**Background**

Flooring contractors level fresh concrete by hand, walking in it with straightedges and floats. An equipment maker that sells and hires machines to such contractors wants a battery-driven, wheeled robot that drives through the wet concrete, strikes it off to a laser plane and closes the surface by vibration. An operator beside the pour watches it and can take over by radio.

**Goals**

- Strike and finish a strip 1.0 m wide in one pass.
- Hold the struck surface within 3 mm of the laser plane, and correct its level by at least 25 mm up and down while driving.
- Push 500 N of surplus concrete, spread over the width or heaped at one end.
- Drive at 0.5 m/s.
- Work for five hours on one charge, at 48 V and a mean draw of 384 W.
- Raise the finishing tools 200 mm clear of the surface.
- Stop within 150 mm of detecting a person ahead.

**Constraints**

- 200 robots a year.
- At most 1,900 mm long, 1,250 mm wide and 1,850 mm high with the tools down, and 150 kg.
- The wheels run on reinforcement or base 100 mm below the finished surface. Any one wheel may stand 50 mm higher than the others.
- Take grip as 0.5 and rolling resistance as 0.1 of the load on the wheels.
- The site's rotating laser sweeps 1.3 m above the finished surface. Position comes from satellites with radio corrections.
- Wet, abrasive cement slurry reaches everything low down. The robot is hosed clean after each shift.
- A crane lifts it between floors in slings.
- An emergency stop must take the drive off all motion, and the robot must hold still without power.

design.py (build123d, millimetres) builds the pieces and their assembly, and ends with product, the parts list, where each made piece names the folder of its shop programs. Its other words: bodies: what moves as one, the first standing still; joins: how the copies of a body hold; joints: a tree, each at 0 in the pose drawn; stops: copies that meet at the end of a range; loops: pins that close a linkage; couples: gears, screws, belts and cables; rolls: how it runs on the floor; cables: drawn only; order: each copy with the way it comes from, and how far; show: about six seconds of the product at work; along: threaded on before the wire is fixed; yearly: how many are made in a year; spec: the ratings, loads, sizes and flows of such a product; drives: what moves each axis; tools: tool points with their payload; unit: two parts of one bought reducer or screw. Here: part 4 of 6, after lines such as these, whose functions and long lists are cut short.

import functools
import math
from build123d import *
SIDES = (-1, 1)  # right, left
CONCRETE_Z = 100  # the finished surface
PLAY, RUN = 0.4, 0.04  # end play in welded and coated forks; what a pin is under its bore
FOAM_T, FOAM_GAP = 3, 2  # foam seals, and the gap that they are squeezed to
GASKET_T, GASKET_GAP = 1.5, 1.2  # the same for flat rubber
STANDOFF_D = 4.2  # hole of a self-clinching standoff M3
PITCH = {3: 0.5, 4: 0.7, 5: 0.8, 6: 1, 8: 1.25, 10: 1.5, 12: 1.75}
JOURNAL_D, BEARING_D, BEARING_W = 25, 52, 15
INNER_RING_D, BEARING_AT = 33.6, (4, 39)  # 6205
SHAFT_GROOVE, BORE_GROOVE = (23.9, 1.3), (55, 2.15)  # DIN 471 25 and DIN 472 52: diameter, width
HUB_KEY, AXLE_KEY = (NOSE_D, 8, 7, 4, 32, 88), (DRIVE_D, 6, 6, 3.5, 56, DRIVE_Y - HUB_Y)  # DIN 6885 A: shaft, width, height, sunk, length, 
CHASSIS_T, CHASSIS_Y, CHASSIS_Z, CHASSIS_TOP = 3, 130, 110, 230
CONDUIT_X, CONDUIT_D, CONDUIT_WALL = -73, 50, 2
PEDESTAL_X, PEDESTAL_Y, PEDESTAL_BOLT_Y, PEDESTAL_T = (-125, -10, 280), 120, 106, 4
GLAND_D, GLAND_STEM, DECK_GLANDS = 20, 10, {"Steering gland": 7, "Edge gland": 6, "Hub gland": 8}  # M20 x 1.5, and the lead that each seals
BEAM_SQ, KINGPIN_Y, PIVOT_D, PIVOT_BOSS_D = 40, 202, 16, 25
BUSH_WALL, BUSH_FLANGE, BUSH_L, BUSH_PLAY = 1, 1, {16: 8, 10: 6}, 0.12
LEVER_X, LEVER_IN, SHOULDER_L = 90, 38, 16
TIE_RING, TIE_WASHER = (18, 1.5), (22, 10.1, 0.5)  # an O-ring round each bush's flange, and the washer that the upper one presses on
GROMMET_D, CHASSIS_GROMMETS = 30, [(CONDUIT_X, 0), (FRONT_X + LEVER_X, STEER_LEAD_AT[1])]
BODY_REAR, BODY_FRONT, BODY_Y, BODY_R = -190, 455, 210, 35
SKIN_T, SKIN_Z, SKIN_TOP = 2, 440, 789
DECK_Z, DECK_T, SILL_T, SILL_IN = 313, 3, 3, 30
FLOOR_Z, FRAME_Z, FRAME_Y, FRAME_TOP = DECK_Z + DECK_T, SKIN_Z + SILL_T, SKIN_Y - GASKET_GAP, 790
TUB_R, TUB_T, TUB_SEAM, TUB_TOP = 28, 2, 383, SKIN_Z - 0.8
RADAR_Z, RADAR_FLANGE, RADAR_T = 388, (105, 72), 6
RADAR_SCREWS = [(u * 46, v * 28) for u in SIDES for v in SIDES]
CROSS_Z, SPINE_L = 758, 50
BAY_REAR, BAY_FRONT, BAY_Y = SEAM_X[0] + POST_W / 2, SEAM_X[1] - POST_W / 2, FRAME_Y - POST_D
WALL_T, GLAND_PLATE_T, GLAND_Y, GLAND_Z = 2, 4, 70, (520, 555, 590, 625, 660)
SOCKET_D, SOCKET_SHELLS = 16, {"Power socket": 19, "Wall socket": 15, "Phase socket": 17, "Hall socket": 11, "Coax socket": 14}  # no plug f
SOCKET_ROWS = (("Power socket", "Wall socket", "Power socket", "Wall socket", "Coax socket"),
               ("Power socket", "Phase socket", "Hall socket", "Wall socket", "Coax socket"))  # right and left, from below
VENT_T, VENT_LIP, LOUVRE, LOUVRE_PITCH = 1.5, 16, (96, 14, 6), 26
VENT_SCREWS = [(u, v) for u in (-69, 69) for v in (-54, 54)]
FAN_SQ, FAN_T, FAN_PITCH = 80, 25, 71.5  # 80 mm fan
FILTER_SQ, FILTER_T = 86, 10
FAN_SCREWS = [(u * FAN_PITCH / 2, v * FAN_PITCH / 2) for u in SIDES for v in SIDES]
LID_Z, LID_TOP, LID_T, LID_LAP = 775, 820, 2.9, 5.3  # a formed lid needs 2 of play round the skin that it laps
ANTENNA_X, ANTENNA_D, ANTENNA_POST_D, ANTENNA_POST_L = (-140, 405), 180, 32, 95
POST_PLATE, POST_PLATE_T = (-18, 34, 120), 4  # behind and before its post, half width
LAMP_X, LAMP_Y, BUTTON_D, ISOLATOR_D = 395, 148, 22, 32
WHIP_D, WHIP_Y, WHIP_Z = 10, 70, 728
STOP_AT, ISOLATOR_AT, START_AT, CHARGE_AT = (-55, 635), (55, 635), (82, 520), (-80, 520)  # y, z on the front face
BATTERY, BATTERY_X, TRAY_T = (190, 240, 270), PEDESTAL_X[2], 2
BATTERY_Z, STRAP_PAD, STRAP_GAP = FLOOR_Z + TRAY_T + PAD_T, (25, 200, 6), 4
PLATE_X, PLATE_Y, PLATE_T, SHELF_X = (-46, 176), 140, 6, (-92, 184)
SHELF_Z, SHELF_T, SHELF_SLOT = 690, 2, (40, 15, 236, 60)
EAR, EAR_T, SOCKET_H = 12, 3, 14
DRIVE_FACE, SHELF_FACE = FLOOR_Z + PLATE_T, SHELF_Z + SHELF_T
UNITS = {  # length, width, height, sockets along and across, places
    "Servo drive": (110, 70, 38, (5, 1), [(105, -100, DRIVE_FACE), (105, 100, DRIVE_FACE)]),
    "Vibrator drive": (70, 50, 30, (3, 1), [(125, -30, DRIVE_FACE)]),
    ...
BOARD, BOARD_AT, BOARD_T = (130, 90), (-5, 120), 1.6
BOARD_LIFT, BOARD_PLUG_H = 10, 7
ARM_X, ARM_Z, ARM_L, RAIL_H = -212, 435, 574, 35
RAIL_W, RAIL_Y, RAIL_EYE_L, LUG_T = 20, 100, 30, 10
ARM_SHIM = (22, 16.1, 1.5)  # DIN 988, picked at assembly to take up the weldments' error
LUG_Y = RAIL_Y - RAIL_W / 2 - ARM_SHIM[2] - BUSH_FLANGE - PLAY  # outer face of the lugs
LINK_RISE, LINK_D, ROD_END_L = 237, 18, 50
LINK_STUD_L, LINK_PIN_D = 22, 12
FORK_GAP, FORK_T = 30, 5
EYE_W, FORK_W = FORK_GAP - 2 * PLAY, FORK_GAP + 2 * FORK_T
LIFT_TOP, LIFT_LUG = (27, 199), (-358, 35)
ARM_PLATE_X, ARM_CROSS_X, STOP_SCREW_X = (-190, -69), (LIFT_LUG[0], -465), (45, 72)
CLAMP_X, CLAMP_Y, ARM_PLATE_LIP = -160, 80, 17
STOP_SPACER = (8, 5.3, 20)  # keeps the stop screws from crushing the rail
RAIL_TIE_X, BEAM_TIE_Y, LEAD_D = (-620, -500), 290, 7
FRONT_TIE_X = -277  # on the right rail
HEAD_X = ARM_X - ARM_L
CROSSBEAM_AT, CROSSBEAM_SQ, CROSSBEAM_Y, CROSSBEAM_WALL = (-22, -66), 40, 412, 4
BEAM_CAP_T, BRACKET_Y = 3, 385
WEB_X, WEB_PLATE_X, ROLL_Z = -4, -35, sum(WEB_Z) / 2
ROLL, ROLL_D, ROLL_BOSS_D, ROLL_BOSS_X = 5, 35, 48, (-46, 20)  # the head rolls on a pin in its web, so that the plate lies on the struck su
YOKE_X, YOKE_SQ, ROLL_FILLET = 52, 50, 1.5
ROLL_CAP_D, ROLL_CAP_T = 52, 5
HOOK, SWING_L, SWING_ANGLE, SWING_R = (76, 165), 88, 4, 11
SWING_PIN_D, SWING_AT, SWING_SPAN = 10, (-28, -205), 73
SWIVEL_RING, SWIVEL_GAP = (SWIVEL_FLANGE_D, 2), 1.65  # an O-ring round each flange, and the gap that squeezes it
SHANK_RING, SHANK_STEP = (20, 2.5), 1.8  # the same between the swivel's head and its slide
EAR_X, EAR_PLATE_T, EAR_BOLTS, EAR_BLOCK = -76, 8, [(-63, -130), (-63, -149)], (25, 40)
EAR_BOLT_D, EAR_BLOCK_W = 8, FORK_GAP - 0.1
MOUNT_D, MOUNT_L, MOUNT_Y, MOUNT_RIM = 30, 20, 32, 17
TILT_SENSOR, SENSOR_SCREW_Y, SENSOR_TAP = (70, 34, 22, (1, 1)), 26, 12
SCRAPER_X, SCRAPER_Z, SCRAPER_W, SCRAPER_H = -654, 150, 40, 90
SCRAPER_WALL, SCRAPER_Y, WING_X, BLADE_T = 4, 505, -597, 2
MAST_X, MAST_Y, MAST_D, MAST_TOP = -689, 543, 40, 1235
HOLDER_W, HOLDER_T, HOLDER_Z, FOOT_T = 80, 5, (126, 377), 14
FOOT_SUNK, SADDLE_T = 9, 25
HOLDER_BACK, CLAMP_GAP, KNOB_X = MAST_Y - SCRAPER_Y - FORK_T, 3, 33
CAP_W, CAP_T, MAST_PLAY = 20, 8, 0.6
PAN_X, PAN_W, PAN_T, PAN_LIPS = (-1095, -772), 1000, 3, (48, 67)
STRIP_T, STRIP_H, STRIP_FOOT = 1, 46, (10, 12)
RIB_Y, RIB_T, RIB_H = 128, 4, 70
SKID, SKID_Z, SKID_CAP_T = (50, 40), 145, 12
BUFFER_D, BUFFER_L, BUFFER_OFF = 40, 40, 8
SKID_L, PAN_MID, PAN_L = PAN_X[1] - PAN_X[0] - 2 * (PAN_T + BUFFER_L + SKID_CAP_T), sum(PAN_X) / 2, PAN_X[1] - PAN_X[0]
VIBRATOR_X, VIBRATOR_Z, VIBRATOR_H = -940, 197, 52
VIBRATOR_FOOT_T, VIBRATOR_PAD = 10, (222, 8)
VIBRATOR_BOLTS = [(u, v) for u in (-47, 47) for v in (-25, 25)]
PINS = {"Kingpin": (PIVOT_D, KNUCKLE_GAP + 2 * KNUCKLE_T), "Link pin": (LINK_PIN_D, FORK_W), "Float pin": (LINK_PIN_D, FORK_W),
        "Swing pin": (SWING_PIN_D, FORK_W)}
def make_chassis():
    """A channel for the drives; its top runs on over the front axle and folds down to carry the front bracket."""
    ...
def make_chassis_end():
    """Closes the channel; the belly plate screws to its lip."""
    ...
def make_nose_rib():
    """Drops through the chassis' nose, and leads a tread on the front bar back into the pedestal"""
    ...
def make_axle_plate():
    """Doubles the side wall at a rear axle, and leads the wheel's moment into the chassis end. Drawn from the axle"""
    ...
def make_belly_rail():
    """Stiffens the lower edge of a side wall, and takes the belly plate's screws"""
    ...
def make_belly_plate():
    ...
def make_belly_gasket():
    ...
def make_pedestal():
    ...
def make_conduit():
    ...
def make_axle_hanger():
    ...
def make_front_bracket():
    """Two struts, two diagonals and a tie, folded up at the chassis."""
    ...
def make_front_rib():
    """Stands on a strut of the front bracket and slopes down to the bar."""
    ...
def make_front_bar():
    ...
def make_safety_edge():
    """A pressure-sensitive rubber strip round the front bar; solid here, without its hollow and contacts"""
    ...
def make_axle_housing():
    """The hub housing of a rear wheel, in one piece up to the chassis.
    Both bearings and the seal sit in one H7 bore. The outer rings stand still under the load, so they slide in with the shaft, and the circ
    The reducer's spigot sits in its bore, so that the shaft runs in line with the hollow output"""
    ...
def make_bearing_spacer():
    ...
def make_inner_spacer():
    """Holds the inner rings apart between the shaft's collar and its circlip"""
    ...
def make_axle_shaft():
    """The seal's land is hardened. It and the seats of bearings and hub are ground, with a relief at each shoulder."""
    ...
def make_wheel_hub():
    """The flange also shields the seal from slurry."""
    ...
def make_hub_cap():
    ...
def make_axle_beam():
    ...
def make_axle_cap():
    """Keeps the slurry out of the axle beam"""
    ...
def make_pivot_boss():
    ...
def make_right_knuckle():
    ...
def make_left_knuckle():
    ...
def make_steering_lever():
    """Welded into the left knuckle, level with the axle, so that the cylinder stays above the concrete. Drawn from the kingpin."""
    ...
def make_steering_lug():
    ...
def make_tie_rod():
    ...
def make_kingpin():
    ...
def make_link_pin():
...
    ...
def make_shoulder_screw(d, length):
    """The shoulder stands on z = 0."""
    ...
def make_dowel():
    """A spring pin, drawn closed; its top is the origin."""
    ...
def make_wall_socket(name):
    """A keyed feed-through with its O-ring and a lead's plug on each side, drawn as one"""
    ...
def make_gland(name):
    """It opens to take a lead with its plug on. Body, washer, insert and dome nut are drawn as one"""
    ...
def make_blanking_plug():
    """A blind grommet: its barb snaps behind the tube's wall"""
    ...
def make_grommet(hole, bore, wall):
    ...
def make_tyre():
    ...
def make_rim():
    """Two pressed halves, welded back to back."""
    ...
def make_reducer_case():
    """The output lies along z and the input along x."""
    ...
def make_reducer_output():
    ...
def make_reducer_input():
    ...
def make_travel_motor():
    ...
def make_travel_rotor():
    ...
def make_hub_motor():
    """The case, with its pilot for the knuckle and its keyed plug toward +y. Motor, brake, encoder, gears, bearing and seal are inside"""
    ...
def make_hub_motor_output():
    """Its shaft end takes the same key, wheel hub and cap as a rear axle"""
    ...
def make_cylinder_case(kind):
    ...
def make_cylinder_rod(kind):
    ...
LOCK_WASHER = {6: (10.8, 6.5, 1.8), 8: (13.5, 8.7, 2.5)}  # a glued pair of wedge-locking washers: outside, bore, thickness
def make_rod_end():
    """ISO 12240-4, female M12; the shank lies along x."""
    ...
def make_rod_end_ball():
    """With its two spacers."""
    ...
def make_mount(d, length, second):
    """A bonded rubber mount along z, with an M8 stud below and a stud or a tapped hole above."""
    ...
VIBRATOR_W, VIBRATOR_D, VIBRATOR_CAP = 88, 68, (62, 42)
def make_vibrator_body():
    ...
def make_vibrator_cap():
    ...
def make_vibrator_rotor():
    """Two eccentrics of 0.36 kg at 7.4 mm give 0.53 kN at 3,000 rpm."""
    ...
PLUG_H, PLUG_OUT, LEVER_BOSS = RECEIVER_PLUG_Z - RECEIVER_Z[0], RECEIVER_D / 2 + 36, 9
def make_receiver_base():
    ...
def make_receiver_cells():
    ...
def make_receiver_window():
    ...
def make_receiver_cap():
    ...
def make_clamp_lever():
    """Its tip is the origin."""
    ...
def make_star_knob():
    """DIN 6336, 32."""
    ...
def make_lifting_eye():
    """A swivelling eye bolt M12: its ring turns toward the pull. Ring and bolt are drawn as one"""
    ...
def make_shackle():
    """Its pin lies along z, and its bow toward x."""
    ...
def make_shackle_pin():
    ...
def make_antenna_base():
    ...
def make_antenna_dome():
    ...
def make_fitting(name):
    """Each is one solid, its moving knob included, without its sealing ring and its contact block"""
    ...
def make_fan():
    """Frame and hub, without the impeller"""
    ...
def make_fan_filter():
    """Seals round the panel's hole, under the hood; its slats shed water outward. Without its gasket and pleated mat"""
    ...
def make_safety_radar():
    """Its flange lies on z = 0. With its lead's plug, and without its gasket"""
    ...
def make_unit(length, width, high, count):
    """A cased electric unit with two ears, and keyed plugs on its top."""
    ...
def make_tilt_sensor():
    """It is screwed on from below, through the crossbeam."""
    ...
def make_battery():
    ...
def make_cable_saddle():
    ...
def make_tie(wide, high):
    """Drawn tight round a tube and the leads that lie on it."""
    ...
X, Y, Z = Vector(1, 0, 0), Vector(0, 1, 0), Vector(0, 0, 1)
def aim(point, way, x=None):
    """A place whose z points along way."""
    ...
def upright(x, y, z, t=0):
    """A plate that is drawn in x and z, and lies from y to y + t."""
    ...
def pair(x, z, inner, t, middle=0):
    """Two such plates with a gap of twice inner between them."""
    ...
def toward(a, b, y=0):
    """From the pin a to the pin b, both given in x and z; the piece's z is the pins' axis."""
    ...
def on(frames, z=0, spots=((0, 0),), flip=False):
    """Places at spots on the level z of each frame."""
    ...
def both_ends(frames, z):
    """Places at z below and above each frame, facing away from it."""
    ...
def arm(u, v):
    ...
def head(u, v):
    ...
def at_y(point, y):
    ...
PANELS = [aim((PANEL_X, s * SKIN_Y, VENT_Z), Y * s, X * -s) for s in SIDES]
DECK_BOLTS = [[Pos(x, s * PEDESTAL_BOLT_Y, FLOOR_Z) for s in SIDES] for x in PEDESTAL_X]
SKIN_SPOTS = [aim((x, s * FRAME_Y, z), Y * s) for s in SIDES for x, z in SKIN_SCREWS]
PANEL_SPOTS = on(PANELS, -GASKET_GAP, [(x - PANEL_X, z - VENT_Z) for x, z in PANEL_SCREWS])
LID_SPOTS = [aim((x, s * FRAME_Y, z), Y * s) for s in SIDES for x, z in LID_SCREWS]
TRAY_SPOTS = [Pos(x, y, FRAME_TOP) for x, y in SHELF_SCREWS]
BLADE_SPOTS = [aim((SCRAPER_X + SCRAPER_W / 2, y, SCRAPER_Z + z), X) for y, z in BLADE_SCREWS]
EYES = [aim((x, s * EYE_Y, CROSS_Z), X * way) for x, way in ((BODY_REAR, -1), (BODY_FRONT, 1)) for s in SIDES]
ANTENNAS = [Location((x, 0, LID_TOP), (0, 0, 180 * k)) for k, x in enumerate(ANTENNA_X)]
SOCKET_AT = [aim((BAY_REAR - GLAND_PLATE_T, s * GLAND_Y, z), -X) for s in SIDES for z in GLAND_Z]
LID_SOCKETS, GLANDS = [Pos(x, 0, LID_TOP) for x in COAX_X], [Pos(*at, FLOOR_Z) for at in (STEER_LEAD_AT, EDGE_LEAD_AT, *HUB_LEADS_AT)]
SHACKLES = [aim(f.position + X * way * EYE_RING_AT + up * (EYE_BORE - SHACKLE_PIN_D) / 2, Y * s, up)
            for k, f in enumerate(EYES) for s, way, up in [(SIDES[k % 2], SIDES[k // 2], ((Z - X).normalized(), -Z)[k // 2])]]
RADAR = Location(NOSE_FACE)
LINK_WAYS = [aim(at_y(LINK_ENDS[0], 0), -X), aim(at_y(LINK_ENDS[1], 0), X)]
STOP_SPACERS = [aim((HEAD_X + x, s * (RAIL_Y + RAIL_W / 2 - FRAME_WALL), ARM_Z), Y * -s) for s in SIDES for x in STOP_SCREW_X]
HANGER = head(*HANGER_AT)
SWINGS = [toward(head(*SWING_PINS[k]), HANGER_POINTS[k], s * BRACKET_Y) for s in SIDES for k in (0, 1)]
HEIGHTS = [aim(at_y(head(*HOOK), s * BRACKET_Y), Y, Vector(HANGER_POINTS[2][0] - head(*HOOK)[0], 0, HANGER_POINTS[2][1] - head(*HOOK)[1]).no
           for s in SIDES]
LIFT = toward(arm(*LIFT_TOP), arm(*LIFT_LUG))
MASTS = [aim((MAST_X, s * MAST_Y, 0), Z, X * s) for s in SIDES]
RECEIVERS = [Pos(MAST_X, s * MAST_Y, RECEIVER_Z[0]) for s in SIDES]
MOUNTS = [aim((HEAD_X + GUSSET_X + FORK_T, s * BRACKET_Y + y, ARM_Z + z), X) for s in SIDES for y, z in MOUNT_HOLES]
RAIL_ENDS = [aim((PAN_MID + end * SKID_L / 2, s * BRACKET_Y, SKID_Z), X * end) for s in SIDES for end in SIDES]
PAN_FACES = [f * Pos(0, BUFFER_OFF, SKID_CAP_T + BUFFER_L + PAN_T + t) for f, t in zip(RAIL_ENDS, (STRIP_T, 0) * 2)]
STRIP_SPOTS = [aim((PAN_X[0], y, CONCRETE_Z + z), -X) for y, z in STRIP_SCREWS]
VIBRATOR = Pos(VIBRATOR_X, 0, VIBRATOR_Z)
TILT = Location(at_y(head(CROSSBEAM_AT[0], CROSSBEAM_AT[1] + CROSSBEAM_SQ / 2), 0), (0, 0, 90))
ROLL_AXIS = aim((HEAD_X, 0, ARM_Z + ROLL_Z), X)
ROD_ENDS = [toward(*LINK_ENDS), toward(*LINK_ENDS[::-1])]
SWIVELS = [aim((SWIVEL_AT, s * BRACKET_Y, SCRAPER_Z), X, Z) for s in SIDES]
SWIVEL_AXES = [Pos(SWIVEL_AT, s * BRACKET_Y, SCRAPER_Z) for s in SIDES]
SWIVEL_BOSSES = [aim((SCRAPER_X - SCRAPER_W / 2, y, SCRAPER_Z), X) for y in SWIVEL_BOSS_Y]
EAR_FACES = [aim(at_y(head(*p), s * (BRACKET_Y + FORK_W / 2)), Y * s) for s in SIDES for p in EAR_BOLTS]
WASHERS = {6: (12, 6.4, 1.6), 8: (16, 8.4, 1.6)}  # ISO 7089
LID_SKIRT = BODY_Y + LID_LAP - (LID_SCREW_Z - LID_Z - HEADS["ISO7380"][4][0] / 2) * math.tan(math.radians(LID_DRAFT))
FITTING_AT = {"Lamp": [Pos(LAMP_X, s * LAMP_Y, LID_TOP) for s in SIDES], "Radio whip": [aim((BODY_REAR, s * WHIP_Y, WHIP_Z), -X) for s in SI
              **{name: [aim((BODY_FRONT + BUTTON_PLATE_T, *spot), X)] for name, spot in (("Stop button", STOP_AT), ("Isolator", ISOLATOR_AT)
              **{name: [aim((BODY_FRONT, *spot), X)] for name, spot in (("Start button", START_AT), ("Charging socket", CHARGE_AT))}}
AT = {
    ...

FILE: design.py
    "Eye boss": on(EYES, -SKIN_T),
    "Spine": [Pos(BAY_REAR - SPINE_L / 2, 0, FLOOR_Z)],
    "Tower cheek": pair(ARM_X, ARM_Z, FORK_GAP / 2, FORK_T),
    "Arm lug": pair(ARM_X, ARM_Z, LUG_Y - LUG_T, LUG_T),
    "Lug brace": [Pos(BAY_REAR - SPINE_L / 2, s * (FORK_GAP + BRACE_L) / 2, ARM_Z) for s in SIDES],
    "Frame nut": SKIN_SPOTS + PANEL_SPOTS + LID_SPOTS + TRAY_SPOTS,
    "Bulkhead": [aim((BAY_REAR, 0, 0), X)],
    "Gland plate": [aim((BAY_REAR - GLAND_PLATE_T, s * GLAND_Y, GLAND_MID), X) for s in SIDES],
    **{name: [at for at, kind in zip(SOCKET_AT, sum(SOCKET_ROWS, ())) if kind == name] + LID_SOCKETS * (name == "Coax socket") for name in SOCKET_SHELLS},
    "Socket nut": on(LID_SOCKETS, -LID_T, flip=True),
    "Wide grommet": [*(Pos(x, y, CHASSIS_TOP) for x, y in CHASSIS_GROMMETS), Pos(CONDUIT_X, 0, FLOOR_Z)],
    **dict(zip(DECK_GLANDS, (GLANDS[:1], GLANDS[1:2], GLANDS[2:]))),
    "Gland nut": on(GLANDS, -DECK_T, flip=True),
    "Safety radar": [RADAR],
    "Radar nut": on([RADAR], -TUB_T, RADAR_SCREWS, flip=True),
    "Radar screw": on([RADAR], RADAR_T, RADAR_SCREWS),
    "Dowel": [Pos(x, 0, FLOOR_Z - 0.2) for x in PEDESTAL_X[1:]],
    "Deck screw": DECK_BOLTS[0] + on(DECK_BOLTS[2], TRAY_T),
    "Plate screw": on(DECK_BOLTS[1], PLATE_T),
    "Deck nut": on(sum(DECK_BOLTS, []), -DECK_T - PEDESTAL_T, flip=True),
    "Battery tray": [Pos(BATTERY_X, 0, FLOOR_Z)],
    "Battery pad": [Pos(BATTERY_X, 0, FLOOR_Z + TRAY_T)],
    "Battery": [Pos(BATTERY_X, 0, BATTERY_Z)],
    "Battery strap": [Pos(BATTERY_X, 0, FLOOR_Z)],
    "Strap pad": [Pos(BATTERY_X, 0, FLOOR_Z + STRAP[1])],
    "Strap nut": on([Pos(BATTERY_X, 0, DECK_Z)], 0, STRAP_SCREWS, flip=True),
    "Strap screw": [Pos(BATTERY_X + u, y, FLOOR_Z + TRAY_T) for u, y in STRAP_SCREWS],
    "Drive plate": [Pos(0, 0, FLOOR_Z)],
    "Control tray": [Pos(0, 0, SHELF_Z)],
    "Tray screw": on(TRAY_SPOTS, SHELF_T),
    **{name: [Pos(*p) for p in unit[4]] for name, unit in UNITS.items()},
    "Drive screw": [Pos(x, y, DRIVE_FACE + EAR_T) for x, y in unit_screws(DRIVE_FACE)],
    "Unit screw": [Pos(x, y, SHELF_FACE + EAR_T) for x, y in unit_screws(SHELF_FACE)],
    "Standoff": [Pos(x, y, SHELF_Z) for x, y in BOARD_POSTS],
    "IO board": [Pos(*BOARD_AT, SHELF_FACE + BOARD_LIFT)],
    "Board screw": [Pos(x, y, SHELF_FACE + BOARD_LIFT + BOARD_T) for x, y in BOARD_POSTS],
    "Rear skin": [Pos()],
    "Front skin": [Pos()],
    "Skin screw": on(SKIN_SPOTS, GASKET_GAP + SKIN_T),
    "Side gasket": on(PANELS, -GASKET_GAP),
    "Side panel": PANELS,
    "Panel screw": on(PANEL_SPOTS, GASKET_GAP + SKIN_T),
    "Vent hood": on(PANELS, SKIN_T),
    "Vent screw": on(PANELS, SKIN_T + VENT_T, VENT_SCREWS),
    "Fan": on(PANELS, flip=True),
    **{name: on(PANELS, SKIN_T) for name in ("Fan filter", "Hood seal")},
    "Fan screw": on(PANELS, SKIN_T + FILTER_T, FAN_SCREWS),
    "Fan nut": on(PANELS, -FAN_T, FAN_SCREWS, flip=True),
    "Panel nut": on(PANELS, 0, VENT_SCREWS, flip=True),
    "Tray nut": on([Pos()], SHELF_Z, unit_screws(SHELF_FACE), flip=True),
    "Lifting eye": [f * Rot(0, 0, 90) for f in EYES],
    **FITTING_AT,
    "Button nut": on(FITTING_AT["Lamp"], -LID_T, flip=True) + [aim((BODY_FRONT - SKIN_T, *spot), -X) for spot in (STOP_AT, START_AT)],
    "Isolator nut": [aim((BODY_FRONT - SKIN_T, *spot), -X) for spot in (ISOLATOR_AT, CHARGE_AT)],
    "Button plate": [aim((BODY_FRONT, 0, STOP_AT[1]), X)],
    "Sill seal": [Pos()],
    "Shackle": SHACKLES,
    "Shackle pin": SHACKLES,
    "Whip nut": on(FITTING_AT["Radio whip"], -SKIN_T, flip=True),
    "Lid": [Pos(0, 0, LID_Z)],
    "Lid seal": [Pos(0, 0, LID_Z)],
    "Bulkhead seal": [Pos(0, 0, LID_Z)],
    "Lid screw": on(LID_SPOTS, LID_SKIRT - FRAME_Y),
    "Antenna post": ANTENNAS,
    "Post plate": on(ANTENNAS, -LID_T, flip=True),
    "Post screw": on(ANTENNAS, -LID_T - POST_PLATE_T, flip=True),
    "Antenna base": on(ANTENNAS, ANTENNA_POST_L),
    "Antenna dome": on(ANTENNAS, ANTENNA_POST_L),
    "Arm rail": [Location((HEAD_X, s * RAIL_Y, ARM_Z), (90 + 90 * s, 0, 0)) for s in SIDES],
    "Arm eye": [aim((x, s * RAIL_Y, ARM_Z), Y * way, X * way) for x, way in ((ARM_X, -1), (HEAD_X, 1)) for s in SIDES],
    "Arm cross": [Pos(ARM_X + x, 0, ARM_Z + (RAIL_H - RAIL_W) / 2) for x in ARM_CROSS_X],
    "Arm plate": [Pos(ARM_X, 0, ARM_Z + RAIL_H / 2)],
    "Lift lug": pair(*arm(*LIFT_LUG), FORK_GAP / 2, FORK_T),
    "Arm bush": [aim((x, s * LUG_Y, ARM_Z), Y * s) for x in (ARM_X, HEAD_X) for s in SIDES],
    "Arm shim": [aim((x, s * (LUG_Y + BUSH_FLANGE + PLAY), ARM_Z), Y * s) for x in (ARM_X, HEAD_X) for s in SIDES],
    "Arm shaft": [aim((x, 0, ARM_Z), -Y) for x in (ARM_X, HEAD_X)],
    "Shaft set screw": [aim((x, s * RAIL_Y, ARM_Z + (PIVOT_D - RUN) / 2 + 8), Z) for x in (ARM_X, HEAD_X) for s in SIDES],
    "Lift stop": pair(HEAD_X, ARM_Z, RAIL_Y + RAIL_W / 2, FORK_T),
    "Stop screw": [aim((HEAD_X + x, s * (RAIL_Y + RAIL_W / 2 + FORK_T), ARM_Z), Y * s) for s in SIDES for x in STOP_SCREW_X],
    "Stop spacer": STOP_SPACERS,
    "Stop nut": on(STOP_SPACERS, STOP_SPACER[2]),
    "Cable saddle": [aim((ARM_X + CLAMP_X, s * CLAMP_Y, ARM_Z + RAIL_H / 2 + CHASSIS_T), Z, Y) for s in SIDES],
    "Rail tie": [aim((x, s * RAIL_Y, ARM_Z - LEAD_D / 2), X) for s in SIDES for x in RAIL_TIE_X + (FRONT_TIE_X,) * (s < 0)],
    "Beam tie": [aim(at_y(head(CROSSBEAM_AT[0], CROSSBEAM_AT[1] + LEAD_D / 2), s * BEAM_TIE_Y), Y) for s in SIDES],
    "Saddle nut": on([Pos(ARM_X, 0, ARM_Z)], RAIL_H / 2, CLAMP_SCREWS, flip=True),
    "Saddle screw": [Pos(ARM_X + x, y, ARM_Z + RAIL_H / 2 + CHASSIS_T + 1) for x, y in CLAMP_SCREWS],
    "Lift case": [LIFT],
    "Lift rod": [LIFT],
    "Upper link": [aim(at_y(arm(-ARM_L / 2, LINK_RISE), 0), X)],
    "Link stud": on(LINK_WAYS, ROD_END_L + LINK_STUD_L, flip=True),
    "Link nut": on(LINK_WAYS, ROD_END_L),
    "Rod end": ROD_ENDS,
    "Rod end ball": ROD_ENDS,
    "Crossbeam": [Pos(*at_y(head(*CROSSBEAM_AT), 0))],
    "Beam cap": [aim(at_y(head(*CROSSBEAM_AT), s * CROSSBEAM_Y), Y * s) for s in SIDES],
    **{name: [Pos(HEAD_X, 0, ARM_Z)] for name in ("Right leg", "Left leg", "Frame web")},
    "Web plate": [aim((HEAD_X + WEB_PLATE_X, 0, ARM_Z), X)],
    "Roll boss": on([ROLL_AXIS], sum(ROLL_BOSS_X) / 2),
    "Roll bush": [p for s, x in zip(SIDES, ROLL_BOSS_X) for p in on([ROLL_AXIS], x, flip=s < 0)],
    "Head lug": pair(HEAD_X, ARM_Z, LUG_Y - LUG_T, LUG_T),
    "Yoke beam": [Pos(*at_y(head(YOKE_X, ROLL_Z), 0))],
    "Roll pin": [ROLL_AXIS],
    "Roll cap": on([ROLL_AXIS], ROLL_END, flip=True),
    "Roll screw": on([ROLL_AXIS], ROLL_END - ROLL_CAP_T, flip=True),
    "Side plate": [p for s in SIDES for p in pair(HEAD_X, ARM_Z, FORK_GAP / 2, FORK_T, s * BRACKET_Y)],
    "Bracket web": [toward(*(head(*p) for p in BRACKET_BACK), s * BRACKET_Y) * Location((math.dist(*BRACKET_BACK) / 2, -4, 0), (90, 0, 0)) for s in SIDES],
    "Tilt sensor": [TILT],
    "Sensor screw": on([TILT], -CROSSBEAM_SQ, [(s * SENSOR_SCREW_Y, 0) for s in SIDES], flip=True),
    "Swing link": SWINGS,
    "Swing bush": [p for f in SWINGS for u in (0, SWING_L) for s in SIDES for p in on([f], s * SWING_W / 2, [(u, 0)], s < 0)],
    "Hanger cheek": [p for s in SIDES for p in pair(*HANGER, FORK_GAP / 2, FORK_T, s * BRACKET_Y)],
    "Swivel lug": both_ends(SWIVEL_AXES, FORK_GAP / 2),
    "Swivel bush": both_ends(SWIVEL_AXES, SWIVEL_H / 2),
    "Swivel seal": both_ends(SWIVEL_AXES, (SWIVEL_H + SWIVEL_GAP) / 2),
    "Shank seal": on(SWIVELS, SWIVEL_SHOULDER + (SHANK_STEP + PLAY / 2) / 2),
    "Swivel": SWIVELS,
    "Swivel washer": on(SWIVELS, SWIVEL_END),
    "Swivel screw": on(SWIVELS, SWIVEL_END + SWIVEL_WASHER[2]),
    "Swivel boss": SWIVEL_BOSSES,
    "Swivel cap": on(SWIVEL_BOSSES, SCRAPER_W, flip=True),
    **{name: [aim((SCRAPER_X - SCRAPER_W / 2, s * BRACKET_Y, SCRAPER_Z), X)] for s, name in zip(SIDES, SLIDE_W)},
    "Height case": HEIGHTS,
    "Height rod": HEIGHTS,
    "Scraper beam": [Pos(SCRAPER_X, 0, SCRAPER_Z)],
    "Blade": [Pos(SCRAPER_X + SCRAPER_W / 2, 0, SCRAPER_Z)],
    "Blade nut": BLADE_SPOTS,
    "Blade screw": on(BLADE_SPOTS, BLADE_T),
    "Scraper wing": pair(SCRAPER_X, SCRAPER_Z, SCRAPER_Y, FORK_T),
    "Mast holder": on(MASTS, HOLDER_Z[0]),
    "Mast foot": on(MASTS, HOLDER_Z[0]),
    "Mast saddle": on(MASTS, HOLDER_Z[1]),
    "Mast cap": on(MASTS, HOLDER_Z[1] + SADDLE_T / 2),
    "Star knob": [f * aim((u * KNOB_X, CLAMP_GAP + CAP_T, HOLDER_Z[1] + SADDLE_T / 2), Y) for f in MASTS for u in SIDES],
    "Mast": on(MASTS, MAST_FOOT_Z),
    **{name: RECEIVERS for name in ("Receiver base", "Receiver cells", "Receiver window", "Receiver cap")},
    "Clamp lever": [f * aim((-MAST_D / 2, 0, PLUG_H), -X, -Z) for f in RECEIVERS],
    "Pan": [Pos(PAN_MID, 0, CONCRETE_Z)],
    "Pan end": pair(PAN_MID, CONCRETE_Z, PAN_W / 2 - PAN_T, PAN_T),
    "Pan rib": pair(PAN_MID, CONCRETE_Z, RIB_Y, RIB_T),
    "Vibrator pad": on([VIBRATOR], -VIBRATOR_H),
    "Vibrator body": [VIBRATOR],
    "Vibrator rotor": [VIBRATOR],
    "Vibrator cap": [VIBRATOR * aim((0, s * VIBRATOR_W / 2, 0), Y * s) for s in SIDES],
    "Vibrator washer": on([VIBRATOR], VIBRATOR_FOOT_T - VIBRATOR_H, VIBRATOR_BOLTS),

    "Vibrator screw": on([VIBRATOR], VIBRATOR_FOOT_T - VIBRATOR_H + LOCK_WASHER[6][2], VIBRATOR_BOLTS),
    "Plate rail": [Pos(PAN_MID, s * BRACKET_Y, SKID_Z) for s in SIDES],
    "Rail cap": RAIL_ENDS,
    "Pan mount": on(RAIL_ENDS, SKID_CAP_T, [(0, BUFFER_OFF)]),
    "Pan washer": PAN_FACES,
    "Pan bolt": on(PAN_FACES, LOCK_WASHER[8][2]),
    "Trailing strip": [Pos(PAN_X[0], 0, CONCRETE_Z)],
    "Strip nut": on(STRIP_SPOTS, -PAN_T, flip=True),
    "Strip screw": on(STRIP_SPOTS, STRIP_T),
    "Gusset": [upright(HEAD_X + GUSSET_X, s * BRACKET_Y - FORK_T / 2, ARM_Z + RAIL_TOP, FORK_T) for s in SIDES],
    "Gusset plate": [aim((HEAD_X + GUSSET_X, s * BRACKET_Y, ARM_Z), X) for s in SIDES],
    "Bracket mount": MOUNTS,
    "Mount nut": on(MOUNTS, -FORK_T, flip=True) + on(MOUNTS, MOUNT_L + EAR_PLATE_T),
    "Ear plate": [aim((HEAD_X + EAR_X - EAR_PLATE_T, s * BRACKET_Y, ARM_Z), X) for s in SIDES],
    "Ear block": [Pos(*at_y(head(EAR_X + EAR_BLOCK[0] / 2, EAR_Z), s * BRACKET_Y)) for s in SIDES],
    "Ear bolt": on(EAR_FACES, -WASHERS[8][2], flip=True),
    "Ear bolt washer": on(EAR_FACES, -FORK_W, flip=True),
    "Ear nut washer": EAR_FACES,
    "Ear nut": on(EAR_FACES, WASHERS[6][2]),
}
SCREWS = {  # those without a locking nut or washer have a nylon locking patch
    "Belly screw": "ISO7380 M6x12", "Bracket screw": "ISO4762 M6x16", "Motor screw": "ISO4762 M5x16", "Reducer screw": "ISO4762 M8x35",
    "Cap screw": "ISO7380 M8x20", "Roll screw": "ISO4762 M10x20", "Swivel screw": "ISO7380 M8x16",
    "Housing screw": "ISO4762 M6x16", "Wheel bolt": "ISO4017 M10x16", "Deck screw": "ISO7380 M8x20", "Plate screw": "ISO7380 M8x25",
    "Strap screw": "ISO4762 M6x10",
    "Tray screw": "ISO7380 M4x12", "Drive screw": "ISO4762 M4x8", "Unit screw": "ISO4762 M4x8", "Board screw": "ISO4762 M3x6", "Skin screw": "ISO7380 M4x16",
    "Panel screw": "ISO7380 M4x16", "Vent screw": "ISO7380 M4x8", "Fan screw": "ISO4762 M4x45", "Lid screw": "ISO7380 M4x20", "Post screw": "ISO4762 M10x25",
    "Shaft set screw": "ISO4026 M6x8", "Stop screw": "ISO4762 M5x35", "Saddle screw": "ISO7380 M4x8", "Sensor screw": "ISO4762 M4x50",
    "Blade screw": "ISO7380 M6x16", "Strip screw": "ISO7380 M6x12", "Radar screw": "ISO7380 M4x12",
    "Vibrator screw": "ISO4762 M6x20", "Pan bolt": "ISO4017 M8x16",
}


if __name__ == "__main__":
    assembly = Compound(children=[
        *[at * make_chassis() for at in AT["Chassis"]],  # Chassis
        *[at * make_chassis_end() for at in AT["Chassis end"]],  # Chassis end
        *[at * make_pedestal() for at in AT["Pedestal"]],  # Pedestal
        *[at * make_conduit() for at in AT["Conduit"]],  # Conduit
        *[at * make_ring(CONDUIT_D + 6, CONDUIT_D - 10, FOAM_T) for at in AT["Conduit seal"]],  # Conduit seal
        *[at * make_axle_plate() for at in AT["Axle plate"]],  # Axle plate
        *[at * make_belly_rail() for at in AT["Belly rail"]],  # Belly rail
        *[at * make_axle_hanger() for at in AT["Axle hanger"]],  # Axle hanger
        *[at * make_nose_rib() for at in AT["Nose rib"]],  # Nose rib
        *[at * make_clinch_nut(6) for at in AT["Belly nut"]],  # Belly nut
        *[at * make_belly_plate() for at in AT["Belly plate"]],  # Belly plate
        *[at * make_belly_gasket() for at in AT["Belly gasket"]],  # Belly gasket
        *[at * make_screw(SCREWS["Belly screw"]) for at in AT["Belly screw"]],  # Belly screw
        *[at * make_front_bracket() for at in AT["Front bracket"]],  # Front bracket
        *[at * make_front_rib() for at in AT["Front rib"]],  # Front rib
        *[at * make_front_bar() for at in AT["Front bar"]],  # Front bar
        *[at * make_safety_edge() for at in AT["Safety edge"]],  # Safety edge
        *[at * make_screw(SCREWS["Bracket screw"]) for at in AT["Bracket screw"]],  # Bracket screw
        *[at * make_nut(6, 10, 5.2, 1.8) for at in AT["Bracket nut"]],  # Bracket nut
        *[at * make_reducer_case() for at in AT["Reducer case"]],  # Reducer case
        *[at * make_reducer_input() for at in AT["Reducer input"]],  # Reducer input
        *[at * make_reducer_output() for at in AT["Reducer output"]],  # Reducer output
        *[at * make_travel_motor() for at in AT["Travel motor"]],  # Travel motor
        *[at * make_travel_rotor() for at in AT["Travel rotor"]],  # Travel rotor
        *[at * make_screw(SCREWS["Motor screw"]) for at in AT["Motor screw"]],  # Motor screw
        *[at * make_screw(SCREWS["Reducer screw"]) for at in AT["Reducer screw"]],  # Reducer screw
        *[at * make_axle_housing() for at in AT["Axle housing"]],  # Axle housing
        *[at * make_ring(BEARING_D, INNER_RING_D + 0.04, BEARING_W) for at in AT["Bearing outer ring"]],  # Bearing outer ring
        *[at * make_ring(INNER_RING_D, JOURNAL_D, BEARING_W) for at in AT["Bearing inner ring"]],  # Bearing inner ring
        *[at * make_bearing_spacer() for at in AT["Bearing spacer"]],  # Bearing spacer
        *[at * make_inner_spacer() for at in AT["Inner spacer"]],  # Inner spacer
        *[at * make_clip(BORE_GROOVE[0], 47, 2, 8) for at in AT["Bore circlip"]],  # Bore circlip
        *[at * make_seal() for at in AT["Hub seal"]],  # Hub seal
        *[at * make_axle_shaft() for at in AT["Axle shaft"]],  # Axle shaft
        *[at * make_clip(31, SHAFT_GROOVE[0], 1.2, 4) for at in AT["Shaft circlip"]],  # Shaft circlip
        *[at * make_hub_motor() for at in AT["Hub motor"]],  # Hub motor
        *[at * make_hub_motor_output() for at in AT["Hub motor output"]],  # Hub motor output
        *[at * make_key(HUB_KEY) for at in AT["Hub key"]],  # Hub key
        *[at * make_key(AXLE_KEY) for at in AT["Axle key"]],  # Axle key
        *[at * make_wheel_hub() for at in AT["Wheel hub"]],  # Wheel hub
        *[at * make_hub_cap() for at in AT["Hub cap"]],  # Hub cap
        *[at * make_screw(SCREWS["Cap screw"]) for at in AT["Cap screw"]],  # Cap screw
        *[at * make_screw(SCREWS["Housing screw"]) for at in AT["Housing screw"]],  # Housing screw
        *[at * make_rim() for at in AT["Rim"]],  # Rim
        *[at * make_tyre() for at in AT["Tyre"]],  # Tyre
        *[at * make_screw(SCREWS["Wheel bolt"]) for at in AT["Wheel bolt"]],  # Wheel bolt
        *[at * make_axle_beam() for at in AT["Axle beam"]],  # Axle beam
        *[at * make_axle_cap() for at in AT["Axle cap"]],  # Axle cap
        *[at * make_blanking_plug() for at in AT["Axle plug"]],  # Axle plug
        *[at * make_pivot_boss() for at in AT["Pivot boss"]],  # Pivot boss
        *[at * make_steering_lug() for at in AT["Steering lug"]],  # Steering lug
        *[at * make_bush(PIVOT_D) for at in AT["Axle bush"]],  # Axle bush
        *[at * make_v_ring() for at in AT["Pivot seal"]],  # Pivot seal
        *[at * make_grease_nipple() for at in AT["Grease nipple"]],  # Grease nipple
        *[at * make_right_knuckle() for at in AT["Right knuckle"]],  # Right knuckle
        *[at * make_left_knuckle() for at in AT["Left knuckle"]],  # Left knuckle
        *[at * make_steering_lever() for at in AT["Steering lever"]],  # Steering lever
        *[at * make_tie_rod() for at in AT["Tie rod"]],  # Tie rod
        *[at * make_bush(SWING_PIN_D) for at in AT["Tie bush"]],  # Tie bush
        *[at * make_o_ring(*TIE_RING) for at in AT["Tie seal"]],  # Tie seal
        *[at * make_ring(*TIE_WASHER) for at in AT["Tie washer"]],  # Tie washer
        *[at * make_shoulder_screw(SWING_PIN_D, SHOULDER_L) for at in AT["Shoulder screw"]],  # Shoulder screw
        *[at * make_nut(8, 13, 4) for at in AT["Shoulder nut"]],  # Shoulder nut
        *[at * make_cylinder_case("Steering") for at in AT["Steering case"]],  # Steering case
        *[at * make_cylinder_rod("Steering") for at in AT["Steering rod"]],  # Steering rod
        *[at * make_kingpin() for at in AT["Kingpin"]],  # Kingpin
        *[at * make_link_pin() for at in AT["Link pin"]],  # Link pin
        *[at * make_swing_pin() for at in AT["Swing pin"]],  # Swing pin
        *[at * make_float_pin() for at in AT["Float pin"]],  # Float pin
        *[at * make_e_clip(PINS["Kingpin"][0]) for at in AT["Kingpin clip"]],  # Kingpin clip
        *[at * make_e_clip(PINS["Link pin"][0]) for at in AT["Link pin clip"]],  # Link pin clip
        *[at * make_e_clip(PINS["Swing pin"][0]) for at in AT["Swing pin clip"]],  # Swing pin clip
        *[at * make_e_clip(PINS["Float pin"][0]) for at in AT["Float pin clip"]],  # Float pin clip
        *[at * make_deck() for at in AT["Deck"]],  # Deck
        *[at * make_tub() for at in AT["Tub"]],  # Tub
        *[at * make_tub_nose() for at in AT["Tub nose"]],  # Tub nose
        *[at * make_sill() for at in AT["Sill"]],  # Sill
        *[at * make_post() for at in AT["Post"]],  # Post
        *[at * make_top_rail() for at in AT["Top rail"]],  # Top rail
        *[at * make_bottom_rail() for at in AT["Bottom rail"]],  # Bottom rail
        *[at * make_cross_rail() for at in AT["Cross rail"]],  # Cross rail
        *[at * make_eye_boss() for at in AT["Eye boss"]],  # Eye boss
        *[at * make_spine() for at in AT["Spine"]],  # Spine
        *[at * make_tower_cheek() for at in AT["Tower cheek"]],  # Tower cheek
        *[at * make_arm_lug() for at in AT["Arm lug"]],  # Arm lug
        *[at * make_lug_brace() for at in AT["Lug brace"]],  # Lug brace
        *[at * make_rivet_nut(4) for at in AT["Frame nut"]],  # Frame nut
        *[at * make_bulkhead() for at in AT["Bulkhead"]],  # Bulkhead
        *[at * make_gland_plate() for at in AT["Gland plate"]],  # Gland plate
        *[at * make_wall_socket("Power socket") for at in AT["Power socket"]],  # Power socket
        *[at * make_wall_socket("Wall socket") for at in AT["Wall socket"]],  # Wall socket
        *[at * make_wall_socket("Phase socket") for at in AT["Phase socket"]],  # Phase socket
        *[at * make_wall_socket("Hall socket") for at in AT["Hall socket"]],  # Hall socket
        *[at * make_wall_socket("Coax socket") for at in AT["Coax socket"]],  # Coax socket
        *[at * make_nut(SOCKET_D, 20, 5) for at in AT["Socket nut"]],  # Socket nut
        *[at * make_grommet(GROMMET_D, GROMMET_D - 6, CHASSIS_T) for at in AT["Wide grommet"]],  # Wide grommet
        *[at * make_gland("Steering gland") for at in AT["Steering gland"]],  # Steering gland
        *[at * make_gland("Edge gland") for at in AT["Edge gland"]],  # Edge gland
        *[at * make_gland("Hub gland") for at in AT["Hub gland"]],  # Hub gland
        *[at * make_nut(GLAND_D, 24, 5) for at in AT["Gland nut"]],  # Gland nut
        *[at * make_safety_radar() for at in AT["Safety radar"]],  # Safety radar
        *[at * make_clinch_nut(4) for at in AT["Radar nut"]],  # Radar nut
        *[at * make_screw(SCREWS["Radar screw"]) for at in AT["Radar screw"]],  # Radar screw
        *[at * make_screw(SCREWS["Deck screw"]) for at in AT["Deck screw"]],  # Deck screw
        *[at * make_screw(SCREWS["Plate screw"]) for at in AT["Plate screw"]],  # Plate screw
        *[at * make_clinch_nut(8) for at in AT["Deck nut"]],  # Deck nut
        *[at * make_dowel() for at in AT["Dowel"]],  # Dowel
        *[at * make_battery_tray() for at in AT["Battery tray"]],  # Battery tray
        *[at * make_battery_pad() for at in AT["Battery pad"]],  # Battery pad
        *[at * make_battery() for at in AT["Battery"]],  # Battery
        *[at * make_battery_strap() for at in AT["Battery strap"]],  # Battery strap
        *[at * make_strap_pad() for at in AT["Strap pad"]],  # Strap pad
        *[at * make_clinch_nut(6) for at in AT["Strap nut"]],  # Strap nut
        *[at * make_screw(SCREWS["Strap screw"]) for at in AT["Strap screw"]],  # Strap screw
        *[at * make_drive_plate() for at in AT["Drive plate"]],  # Drive plate
        *[at * make_control_tray() for at in AT["Control tray"]],  # Control tray
        *[at * make_screw(SCREWS["Tray screw"]) for at in AT["Tray screw"]],  # Tray screw
        *[at * make_unit(*UNITS["Servo drive"][:4]) for at in AT["Servo drive"]],  # Servo drive
        *[at * make_unit(*UNITS["Vibrator drive"][:4]) for at in AT["Vibrator drive"]],  # Vibrator drive
        *[at * make_unit(*UNITS["Main fuse"][:4]) for at in AT["Main fuse"]],  # Main fuse
        *[at * make_unit(*UNITS["Power bus"][:4]) for at in AT["Power bus"]],  # Power bus
        *[at * make_unit(*UNITS["Contactor"][:4]) for at in AT["Contactor"]],  # Contactor
        *[at * make_unit(*UNITS["Converter"][:4]) for at in AT["Converter"]],  # Converter
        *[at * make_unit(*UNITS["Computer"][:4]) for at in AT["Computer"]],  # Computer
        *[at * make_unit(*UNITS["Satellite receiver"][:4]) for at in AT["Satellite receiver"]],  # Satellite receiver
        *[at * make_unit(*UNITS["Radio"][:4]) for at in AT["Radio"]],  # Radio
        *[at * make_unit(*UNITS["Safety relay"][:4]) for at in AT["Safety relay"]],  # Safety relay
        *[at * make_unit(*UNITS["Charge fuse"][:4]) for at in AT["Charge fuse"]],  # Charge fuse
        *[at * make_screw(SCREWS["Drive screw"]) for at in AT["Drive screw"]],  # Drive screw
        *[at * make_screw(SCREWS["Unit screw"]) for at in AT["Unit screw"]],  # Unit screw
        *[at * make_ring(STANDOFF_D + 0.08, 3, SHELF_T + BOARD_LIFT) for at in AT["Standoff"]],  # Standoff
        *[at * make_io_board() for at in AT["IO board"]],  # IO board
        *[at * make_screw(SCREWS["Board screw"]) for at in AT["Board screw"]],  # Board screw
        *[at * make_side_gasket() for at in AT["Side gasket"]],  # Side gasket
        *[at * make_rear_skin() for at in AT["Rear skin"]],  # Rear skin
        *[at * make_front_skin() for at in AT["Front skin"]],  # Front skin
        *[at * make_sill_seal() for at in AT["Sill seal"]],  # Sill seal
        *[at * make_button_plate() for at in AT["Button plate"]],  # Button plate
        *[at * make_screw(SCREWS["Skin screw"]) for at in AT["Skin screw"]],  # Skin screw
        *[at * make_side_panel() for at in AT["Side panel"]],  # Side panel
        *[at * make_screw(SCREWS["Panel screw"]) for at in AT["Panel screw"]],  # Panel screw
        *[at * make_vent_hood() for at in AT["Vent hood"]],  # Vent hood
        *[at * make_screw(SCREWS["Vent screw"]) for at in AT["Vent screw"]],  # Vent screw
        *[at * make_fan() for at in AT["Fan"]],  # Fan
        *[at * make_fan_filter() for at in AT["Fan filter"]],  # Fan filter
        *[at * make_hood_seal() for at in AT["Hood seal"]],  # Hood seal
        *[at * make_screw(SCREWS["Fan screw"]) for at in AT["Fan screw"]],  # Fan screw
        *[at * make_nut(4, 7, 3.2, 1.8) for at in AT["Fan nut"]],  # Fan nut
        *[at * make_clinch_nut(4) for at in AT["Panel nut"]],  # Panel nut
        *[at * make_clinch_nut(4) for at in AT["Tray nut"]],  # Tray nut
        *[at * make_lifting_eye() for at in AT["Lifting eye"]],  # Lifting eye
        *[at * make_shackle() for at in AT["Shackle"]],  # Shackle
        *[at * make_shackle_pin() for at in AT["Shackle pin"]],  # Shackle pin
        *[at * make_fitting("Lamp") for at in AT["Lamp"]],  # Lamp
        *[at * make_fitting("Radio whip") for at in AT["Radio whip"]],  # Radio whip
        *[at * make_fitting("Stop button") for at in AT["Stop button"]],  # Stop button
        *[at * make_fitting("Start button") for at in AT["Start button"]],  # Start button
        *[at * make_fitting("Isolator") for at in AT["Isolator"]],  # Isolator
        *[at * make_fitting("Charging socket") for at in AT["Charging socket"]],  # Charging socket
        *[at * make_nut(BUTTON_D, 27, 5) for at in AT["Button nut"]],  # Button nut
        *[at * make_nut(ISOLATOR_D, 41, 5) for at in AT["Isolator nut"]],  # Isolator nut
        *[at * make_nut(WHIP_D, 16, 5) for at in AT["Whip nut"]],  # Whip nut
        *[at * make_lid() for at in AT["Lid"]],  # Lid
        *[at * make_lid_seal() for at in AT["Lid seal"]],  # Lid seal
        *[at * make_bulkhead_seal() for at in AT["Bulkhead seal"]],  # Bulkhead seal
        *[at * make_screw(SCREWS["Lid screw"]) for at in AT["Lid screw"]],  # Lid screw
        *[at * make_antenna_post() for at in AT["Antenna post"]],  # Antenna post
        *[at * make_post_plate() for at in AT["Post plate"]],  # Post plate
        *[at * make_screw(SCREWS["Post screw"]) for at in AT["Post screw"]],  # Post screw
        *[at * make_antenna_base() for at in AT["Antenna base"]],  # Antenna base
        *[at * make_antenna_dome() for at in AT["Antenna dome"]],  # Antenna dome
        *[at * make_arm_rail() for at in AT["Arm rail"]],  # Arm rail
        *[at * make_arm_eye() for at in AT["Arm eye"]],  # Arm eye
        *[at * make_arm_cross() for at in AT["Arm cross"]],  # Arm cross
        *[at * make_arm_plate() for at in AT["Arm plate"]],  # Arm plate
        *[at * make_lift_lug() for at in AT["Lift lug"]],  # Lift lug
        *[at * make_bush(PIVOT_D) for at in AT["Arm bush"]],  # Arm bush
        *[at * make_ring(*ARM_SHIM) for at in AT["Arm shim"]],  # Arm shim
        *[at * make_arm_shaft() for at in AT["Arm shaft"]],  # Arm shaft
        *[at * make_screw(SCREWS["Shaft set screw"]) for at in AT["Shaft set screw"]],  # Shaft set screw
        *[at * make_lift_stop() for at in AT["Lift stop"]],  # Lift stop
        *[at * make_screw(SCREWS["Stop screw"]) for at in AT["Stop screw"]],  # Stop screw
        *[at * make_ring(*STOP_SPACER) for at in AT["Stop spacer"]],  # Stop spacer
        *[at * make_nut(5, 8, 4.7, 1.5) for at in AT["Stop nut"]],  # Stop nut
        *[at * make_cable_saddle() for at in AT["Cable saddle"]],  # Cable saddle
        *[at * make_tie(RAIL_W, RAIL_H) for at in AT["Rail tie"]],  # Rail tie
        *[at * make_tie(CROSSBEAM_SQ, CROSSBEAM_SQ) for at in AT["Beam tie"]],  # Beam tie
        *[at * make_clinch_nut(4) for at in AT["Saddle nut"]],  # Saddle nut
        *[at * make_screw(SCREWS["Saddle screw"]) for at in AT["Saddle screw"]],  # Saddle screw
        *[at * make_cylinder_case("Lift") for at in AT["Lift case"]],  # Lift case
        *[at * make_cylinder_rod("Lift") for at in AT["Lift rod"]],  # Lift rod
        *[at * make_upper_link() for at in AT["Upper link"]],  # Upper link
        *[at * make_link_stud() for at in AT["Link stud"]],  # Link stud
        *[at * make_nut(12, 18, 6) for at in AT["Link nut"]],  # Link nut
        *[at * make_rod_end() for at in AT["Rod end"]],  # Rod end
        *[at * make_rod_end_ball() for at in AT["Rod end ball"]],  # Rod end ball
        *[at * make_crossbeam() for at in AT["Crossbeam"]],  # Crossbeam
        *[at * make_beam_cap() for at in AT["Beam cap"]],  # Beam cap
        *[at * make_right_leg() for at in AT["Right leg"]],  # Right leg
        *[at * make_left_leg() for at in AT["Left leg"]],  # Left leg
        *[at * make_frame_web() for at in AT["Frame web"]],  # Frame web
        *[at * make_web_plate() for at in AT["Web plate"]],  # Web plate
        *[at * make_roll_boss() for at in AT["Roll boss"]],  # Roll boss
        *[at * make_roll_bush() for at in AT["Roll bush"]],  # Roll bush
        *[at * make_head_lug() for at in AT["Head lug"]],  # Head lug
        *[at * make_yoke_beam() for at in AT["Yoke beam"]],  # Yoke beam
        *[at * make_roll_pin() for at in AT["Roll pin"]],  # Roll pin
        *[at * make_roll_cap() for at in AT["Roll cap"]],  # Roll cap
        *[at * make_screw(SCREWS["Roll screw"]) for at in AT["Roll screw"]],  # Roll screw
        *[at * make_side_plate() for at in AT["Side plate"]],  # Side plate
        *[at * make_bracket_web() for at in AT["Bracket web"]],  # Bracket web
        *[at * make_tilt_sensor() for at in AT["Tilt sensor"]],  # Tilt sensor
        *[at * make_screw(SCREWS["Sensor screw"]) for at in AT["Sensor screw"]],  # Sensor screw
        *[at * make_swing_link() for at in AT["Swing link"]],  # Swing link
        *[at * make_bush(SWING_PIN_D) for at in AT["Swing bush"]],  # Swing bush
        *[at * make_hanger_cheek() for at in AT["Hanger cheek"]],  # Hanger cheek
        *[at * make_swivel_lug() for at in AT["Swivel lug"]],  # Swivel lug
        *[at * make_swivel() for at in AT["Swivel"]],  # Swivel
        *[at * make_swivel_bush() for at in AT["Swivel bush"]],  # Swivel bush
        *[at * make_o_ring(*SWIVEL_RING) for at in AT["Swivel seal"]],  # Swivel seal
        *[at * make_o_ring(*SHANK_RING) for at in AT["Shank seal"]],  # Shank seal
        *[at * make_ring(*SWIVEL_WASHER) for at in AT["Swivel washer"]],  # Swivel washer
        *[at * make_screw(SCREWS["Swivel screw"]) for at in AT["Swivel screw"]],  # Swivel screw
        *[at * make_cylinder_case("Height") for at in AT["Height case"]],  # Height case
        *[at * make_cylinder_rod("Height") for at in AT["Height rod"]],  # Height rod
        *[at * make_scraper_beam() for at in AT["Scraper beam"]],  # Scraper beam
        *[at * make_swivel_boss() for at in AT["Swivel boss"]],  # Swivel boss
        *[at * make_fixed_slide() for at in AT["Fixed slide"]],  # Fixed slide
        *[at * make_float_slide() for at in AT["Float slide"]],  # Float slide
        *[at * make_end_cap() for at in AT["Swivel cap"]],  # Swivel cap
        *[at * make_blade() for at in AT["Blade"]],  # Blade
        *[at * make_rivet_nut(6) for at in AT["Blade nut"]],  # Blade nut
        *[at * make_screw(SCREWS["Blade screw"]) for at in AT["Blade screw"]],  # Blade screw
        *[at * make_scraper_wing() for at in AT["Scraper wing"]],  # Scraper wing
        *[at * make_mast_holder() for at in AT["Mast holder"]],  # Mast holder
        *[at * make_mast_foot() for at in AT["Mast foot"]],  # Mast foot
        *[at * make_mast_saddle() for at in AT["Mast saddle"]],  # Mast saddle
        *[at * make_mast_cap() for at in AT["Mast cap"]],  # Mast cap
        *[at * make_star_knob() for at in AT["Star knob"]],  # Star knob
        *[at * make_mast() for at in AT["Mast"]],  # Mast
        *[at * make_receiver_base() for at in AT["Receiver base"]],  # Receiver base
        *[at * make_receiver_cells() for at in AT["Receiver cells"]],  # Receiver cells
        *[at * make_receiver_window() for at in AT["Receiver window"]],  # Receiver window
        *[at * make_receiver_cap() for at in AT["Receiver cap"]],  # Receiver cap
        *[at * make_clamp_lever() for at in AT["Clamp lever"]],  # Clamp lever
        *[at * make_pan() for at in AT["Pan"]],  # Pan
        *[at * make_pan_end() for at in AT["Pan end"]],  # Pan end
        *[at * make_pan_rib() for at in AT["Pan rib"]],  # Pan rib
        *[at * make_vibrator_pad() for at in AT["Vibrator pad"]],  # Vibrator pad
        *[at * make_vibrator_body() for at in AT["Vibrator body"]],  # Vibrator body
        *[at * make_vibrator_rotor() for at in AT["Vibrator rotor"]],  # Vibrator rotor
        *[at * make_vibrator_cap() for at in AT["Vibrator cap"]],  # Vibrator cap
        *[at * make_ring(*LOCK_WASHER[6]) for at in AT["Vibrator washer"]],  # Vibrator washer
        *[at * make_screw(SCREWS["Vibrator screw"]) for at in AT["Vibrator screw"]],  # Vibrator screw
        *[at * make_plate_rail() for at in AT["Plate rail"]],  # Plate rail
        *[at * make_rail_cap() for at in AT["Rail cap"]],  # Rail cap
        *[at * make_mount(BUFFER_D, BUFFER_L, "hole") for at in AT["Pan mount"]],  # Pan mount
        *[at * make_ring(*LOCK_WASHER[8]) for at in AT["Pan washer"]],  # Pan washer
        *[at * make_screw(SCREWS["Pan bolt"]) for at in AT["Pan bolt"]],  # Pan bolt
        *[at * make_trailing_strip() for at in AT["Trailing strip"]],  # Trailing strip
        *[at * make_clinch_nut(6) for at in AT["Strip nut"]],  # Strip nut
        *[at * make_screw(SCREWS["Strip screw"]) for at in AT["Strip screw"]],  # Strip screw
        *[at * make_gusset() for at in AT["Gusset"]],  # Gusset
        *[at * make_gusset_plate() for at in AT["Gusset plate"]],  # Gusset plate

        *[at * make_mount(MOUNT_D, MOUNT_L, "stud") for at in AT["Bracket mount"]],  # Bracket mount
        *[at * make_nut(8, 13, 6.8, 2.4) for at in AT["Mount nut"]],  # Mount nut
        *[at * make_ear_plate() for at in AT["Ear plate"]],  # Ear plate
        *[at * make_ear_block() for at in AT["Ear block"]],  # Ear block
        *[at * make_shoulder_screw(EAR_BOLT_D, FORK_W) for at in AT["Ear bolt"]],  # Ear bolt
        *[at * make_ring(*WASHERS[8]) for at in AT["Ear bolt washer"]],  # Ear bolt washer
        *[at * make_ring(*WASHERS[6]) for at in AT["Ear nut washer"]],  # Ear nut washer
        *[at * make_nut(6, 10, 5.2, 1.8) for at in AT["Ear nut"]],  # Ear nut
    ])


# What the pieces are
PINK, DARK, BLACK = "#ff94b9 paint", "#44484e paint", "#1f2023 paint"
SLATE, RED, WHITE = "#5d636d paint", "#d8402f paint", "#eceeee paint"
STEEL, SHEET_AL, BAR_AL, STAINLESS = "mild steel S235", "aluminium 5052-H32", "aluminium 6061-T6", "stainless steel 303"
MADE = [
    (STEEL, DARK, ["Chassis", "Chassis end", "Pedestal", "Conduit", "Axle plate", "Belly rail", "Axle hanger", "Nose rib", "Belly plate", "Front bracket",
                   "Front rib", "Front bar", "Axle beam", "Axle cap", "Pivot boss", "Steering lug", "Steering lever", "Right knuckle", "Left knuckle",
                   "Tie rod", "Deck", "Tub", "Tub nose", "Sill", "Post", "Top rail", "Bottom rail", "Cross rail", "Eye boss", "Spine", "Tower cheek",
                   "Arm lug", "Lug brace", "Bulkhead", "Gland plate", "Hanger cheek", "Swivel lug"]),
    (STEEL, PINK, ["Arm rail", "Arm eye", "Arm cross", "Arm plate", "Lift lug", "Upper link", "Link stud", "Head lug", "Yoke beam", "Roll cap"]),
    ("stainless steel 304", PINK, ["Roll pin"]),
    (STEEL, "zinc steel", ["Battery tray", "Battery strap"]),
    ("steel C45", "zinc steel", ["Wheel hub"]),
    ("alloy steel 42CrMo4", "zinc steel", ["Swivel"]),
    ("alloy steel 42CrMo4", "blackened steel", ["Axle shaft"]),
    (STAINLESS, "stainless steel", ["Kingpin", "Link pin", "Float pin", "Swing pin", "Arm shaft", "Hub cap", "Inner spacer"]),
    ("stainless steel 304", "stainless steel", ["Blade", "Trailing strip"]),
    (SHEET_AL, PINK, ["Rear skin", "Front skin", "Side panel", "Vent hood", "Right leg", "Left leg", "Frame web", "Web plate", "Side plate", "Bracket web",
                      "Beam cap"]),
    (SHEET_AL, DARK, ["Scraper wing", "Mast holder", "Pan", "Pan end", "Pan rib", "Vibrator pad", "Rail cap", "Gusset", "Gusset plate", "Ear plate"]),
    (SHEET_AL, BLACK, ["Lift stop"]),
    (SHEET_AL, "aluminium", ["Drive plate", "Control tray", "Post plate", "Button plate"]),
    (BAR_AL, PINK, ["Crossbeam", "Roll boss"]),
    (BAR_AL, DARK, ["Scraper beam", "Swivel boss", "Axle housing", "Mast foot", "Mast saddle", "Plate rail", "Ear block", "Swing link"]),
    (BAR_AL, SLATE, ["Mast"]),
    (BAR_AL, "aluminium", ["Bearing spacer", "Antenna post", "Mast cap"]),
    ("ASA", "#ff94b9 plastic", ["Lid"]),
    ("acetal (POM)", "black plastic", ["Fixed slide", "Float slide"]),
    ("rubber EPDM", "black rubber", ["Battery pad", "Belly gasket", "Side gasket"]),
    ("FR4", "green plastic", ["IO board"]),
]


def thread(male, d, start, end, pitch=None):
    return {"male": male, "d": d, "pitch": pitch or PITCH[d], "from": list(start), "to": list(end)}


def bought(name, finish, grams=None, material="steel", threads=(), **more):
    return {"bought": name, "finish": finish, "material": material, **({"grams": grams} if grams else {}),
            **({"threads": list(threads)} if threads else {}), **more}
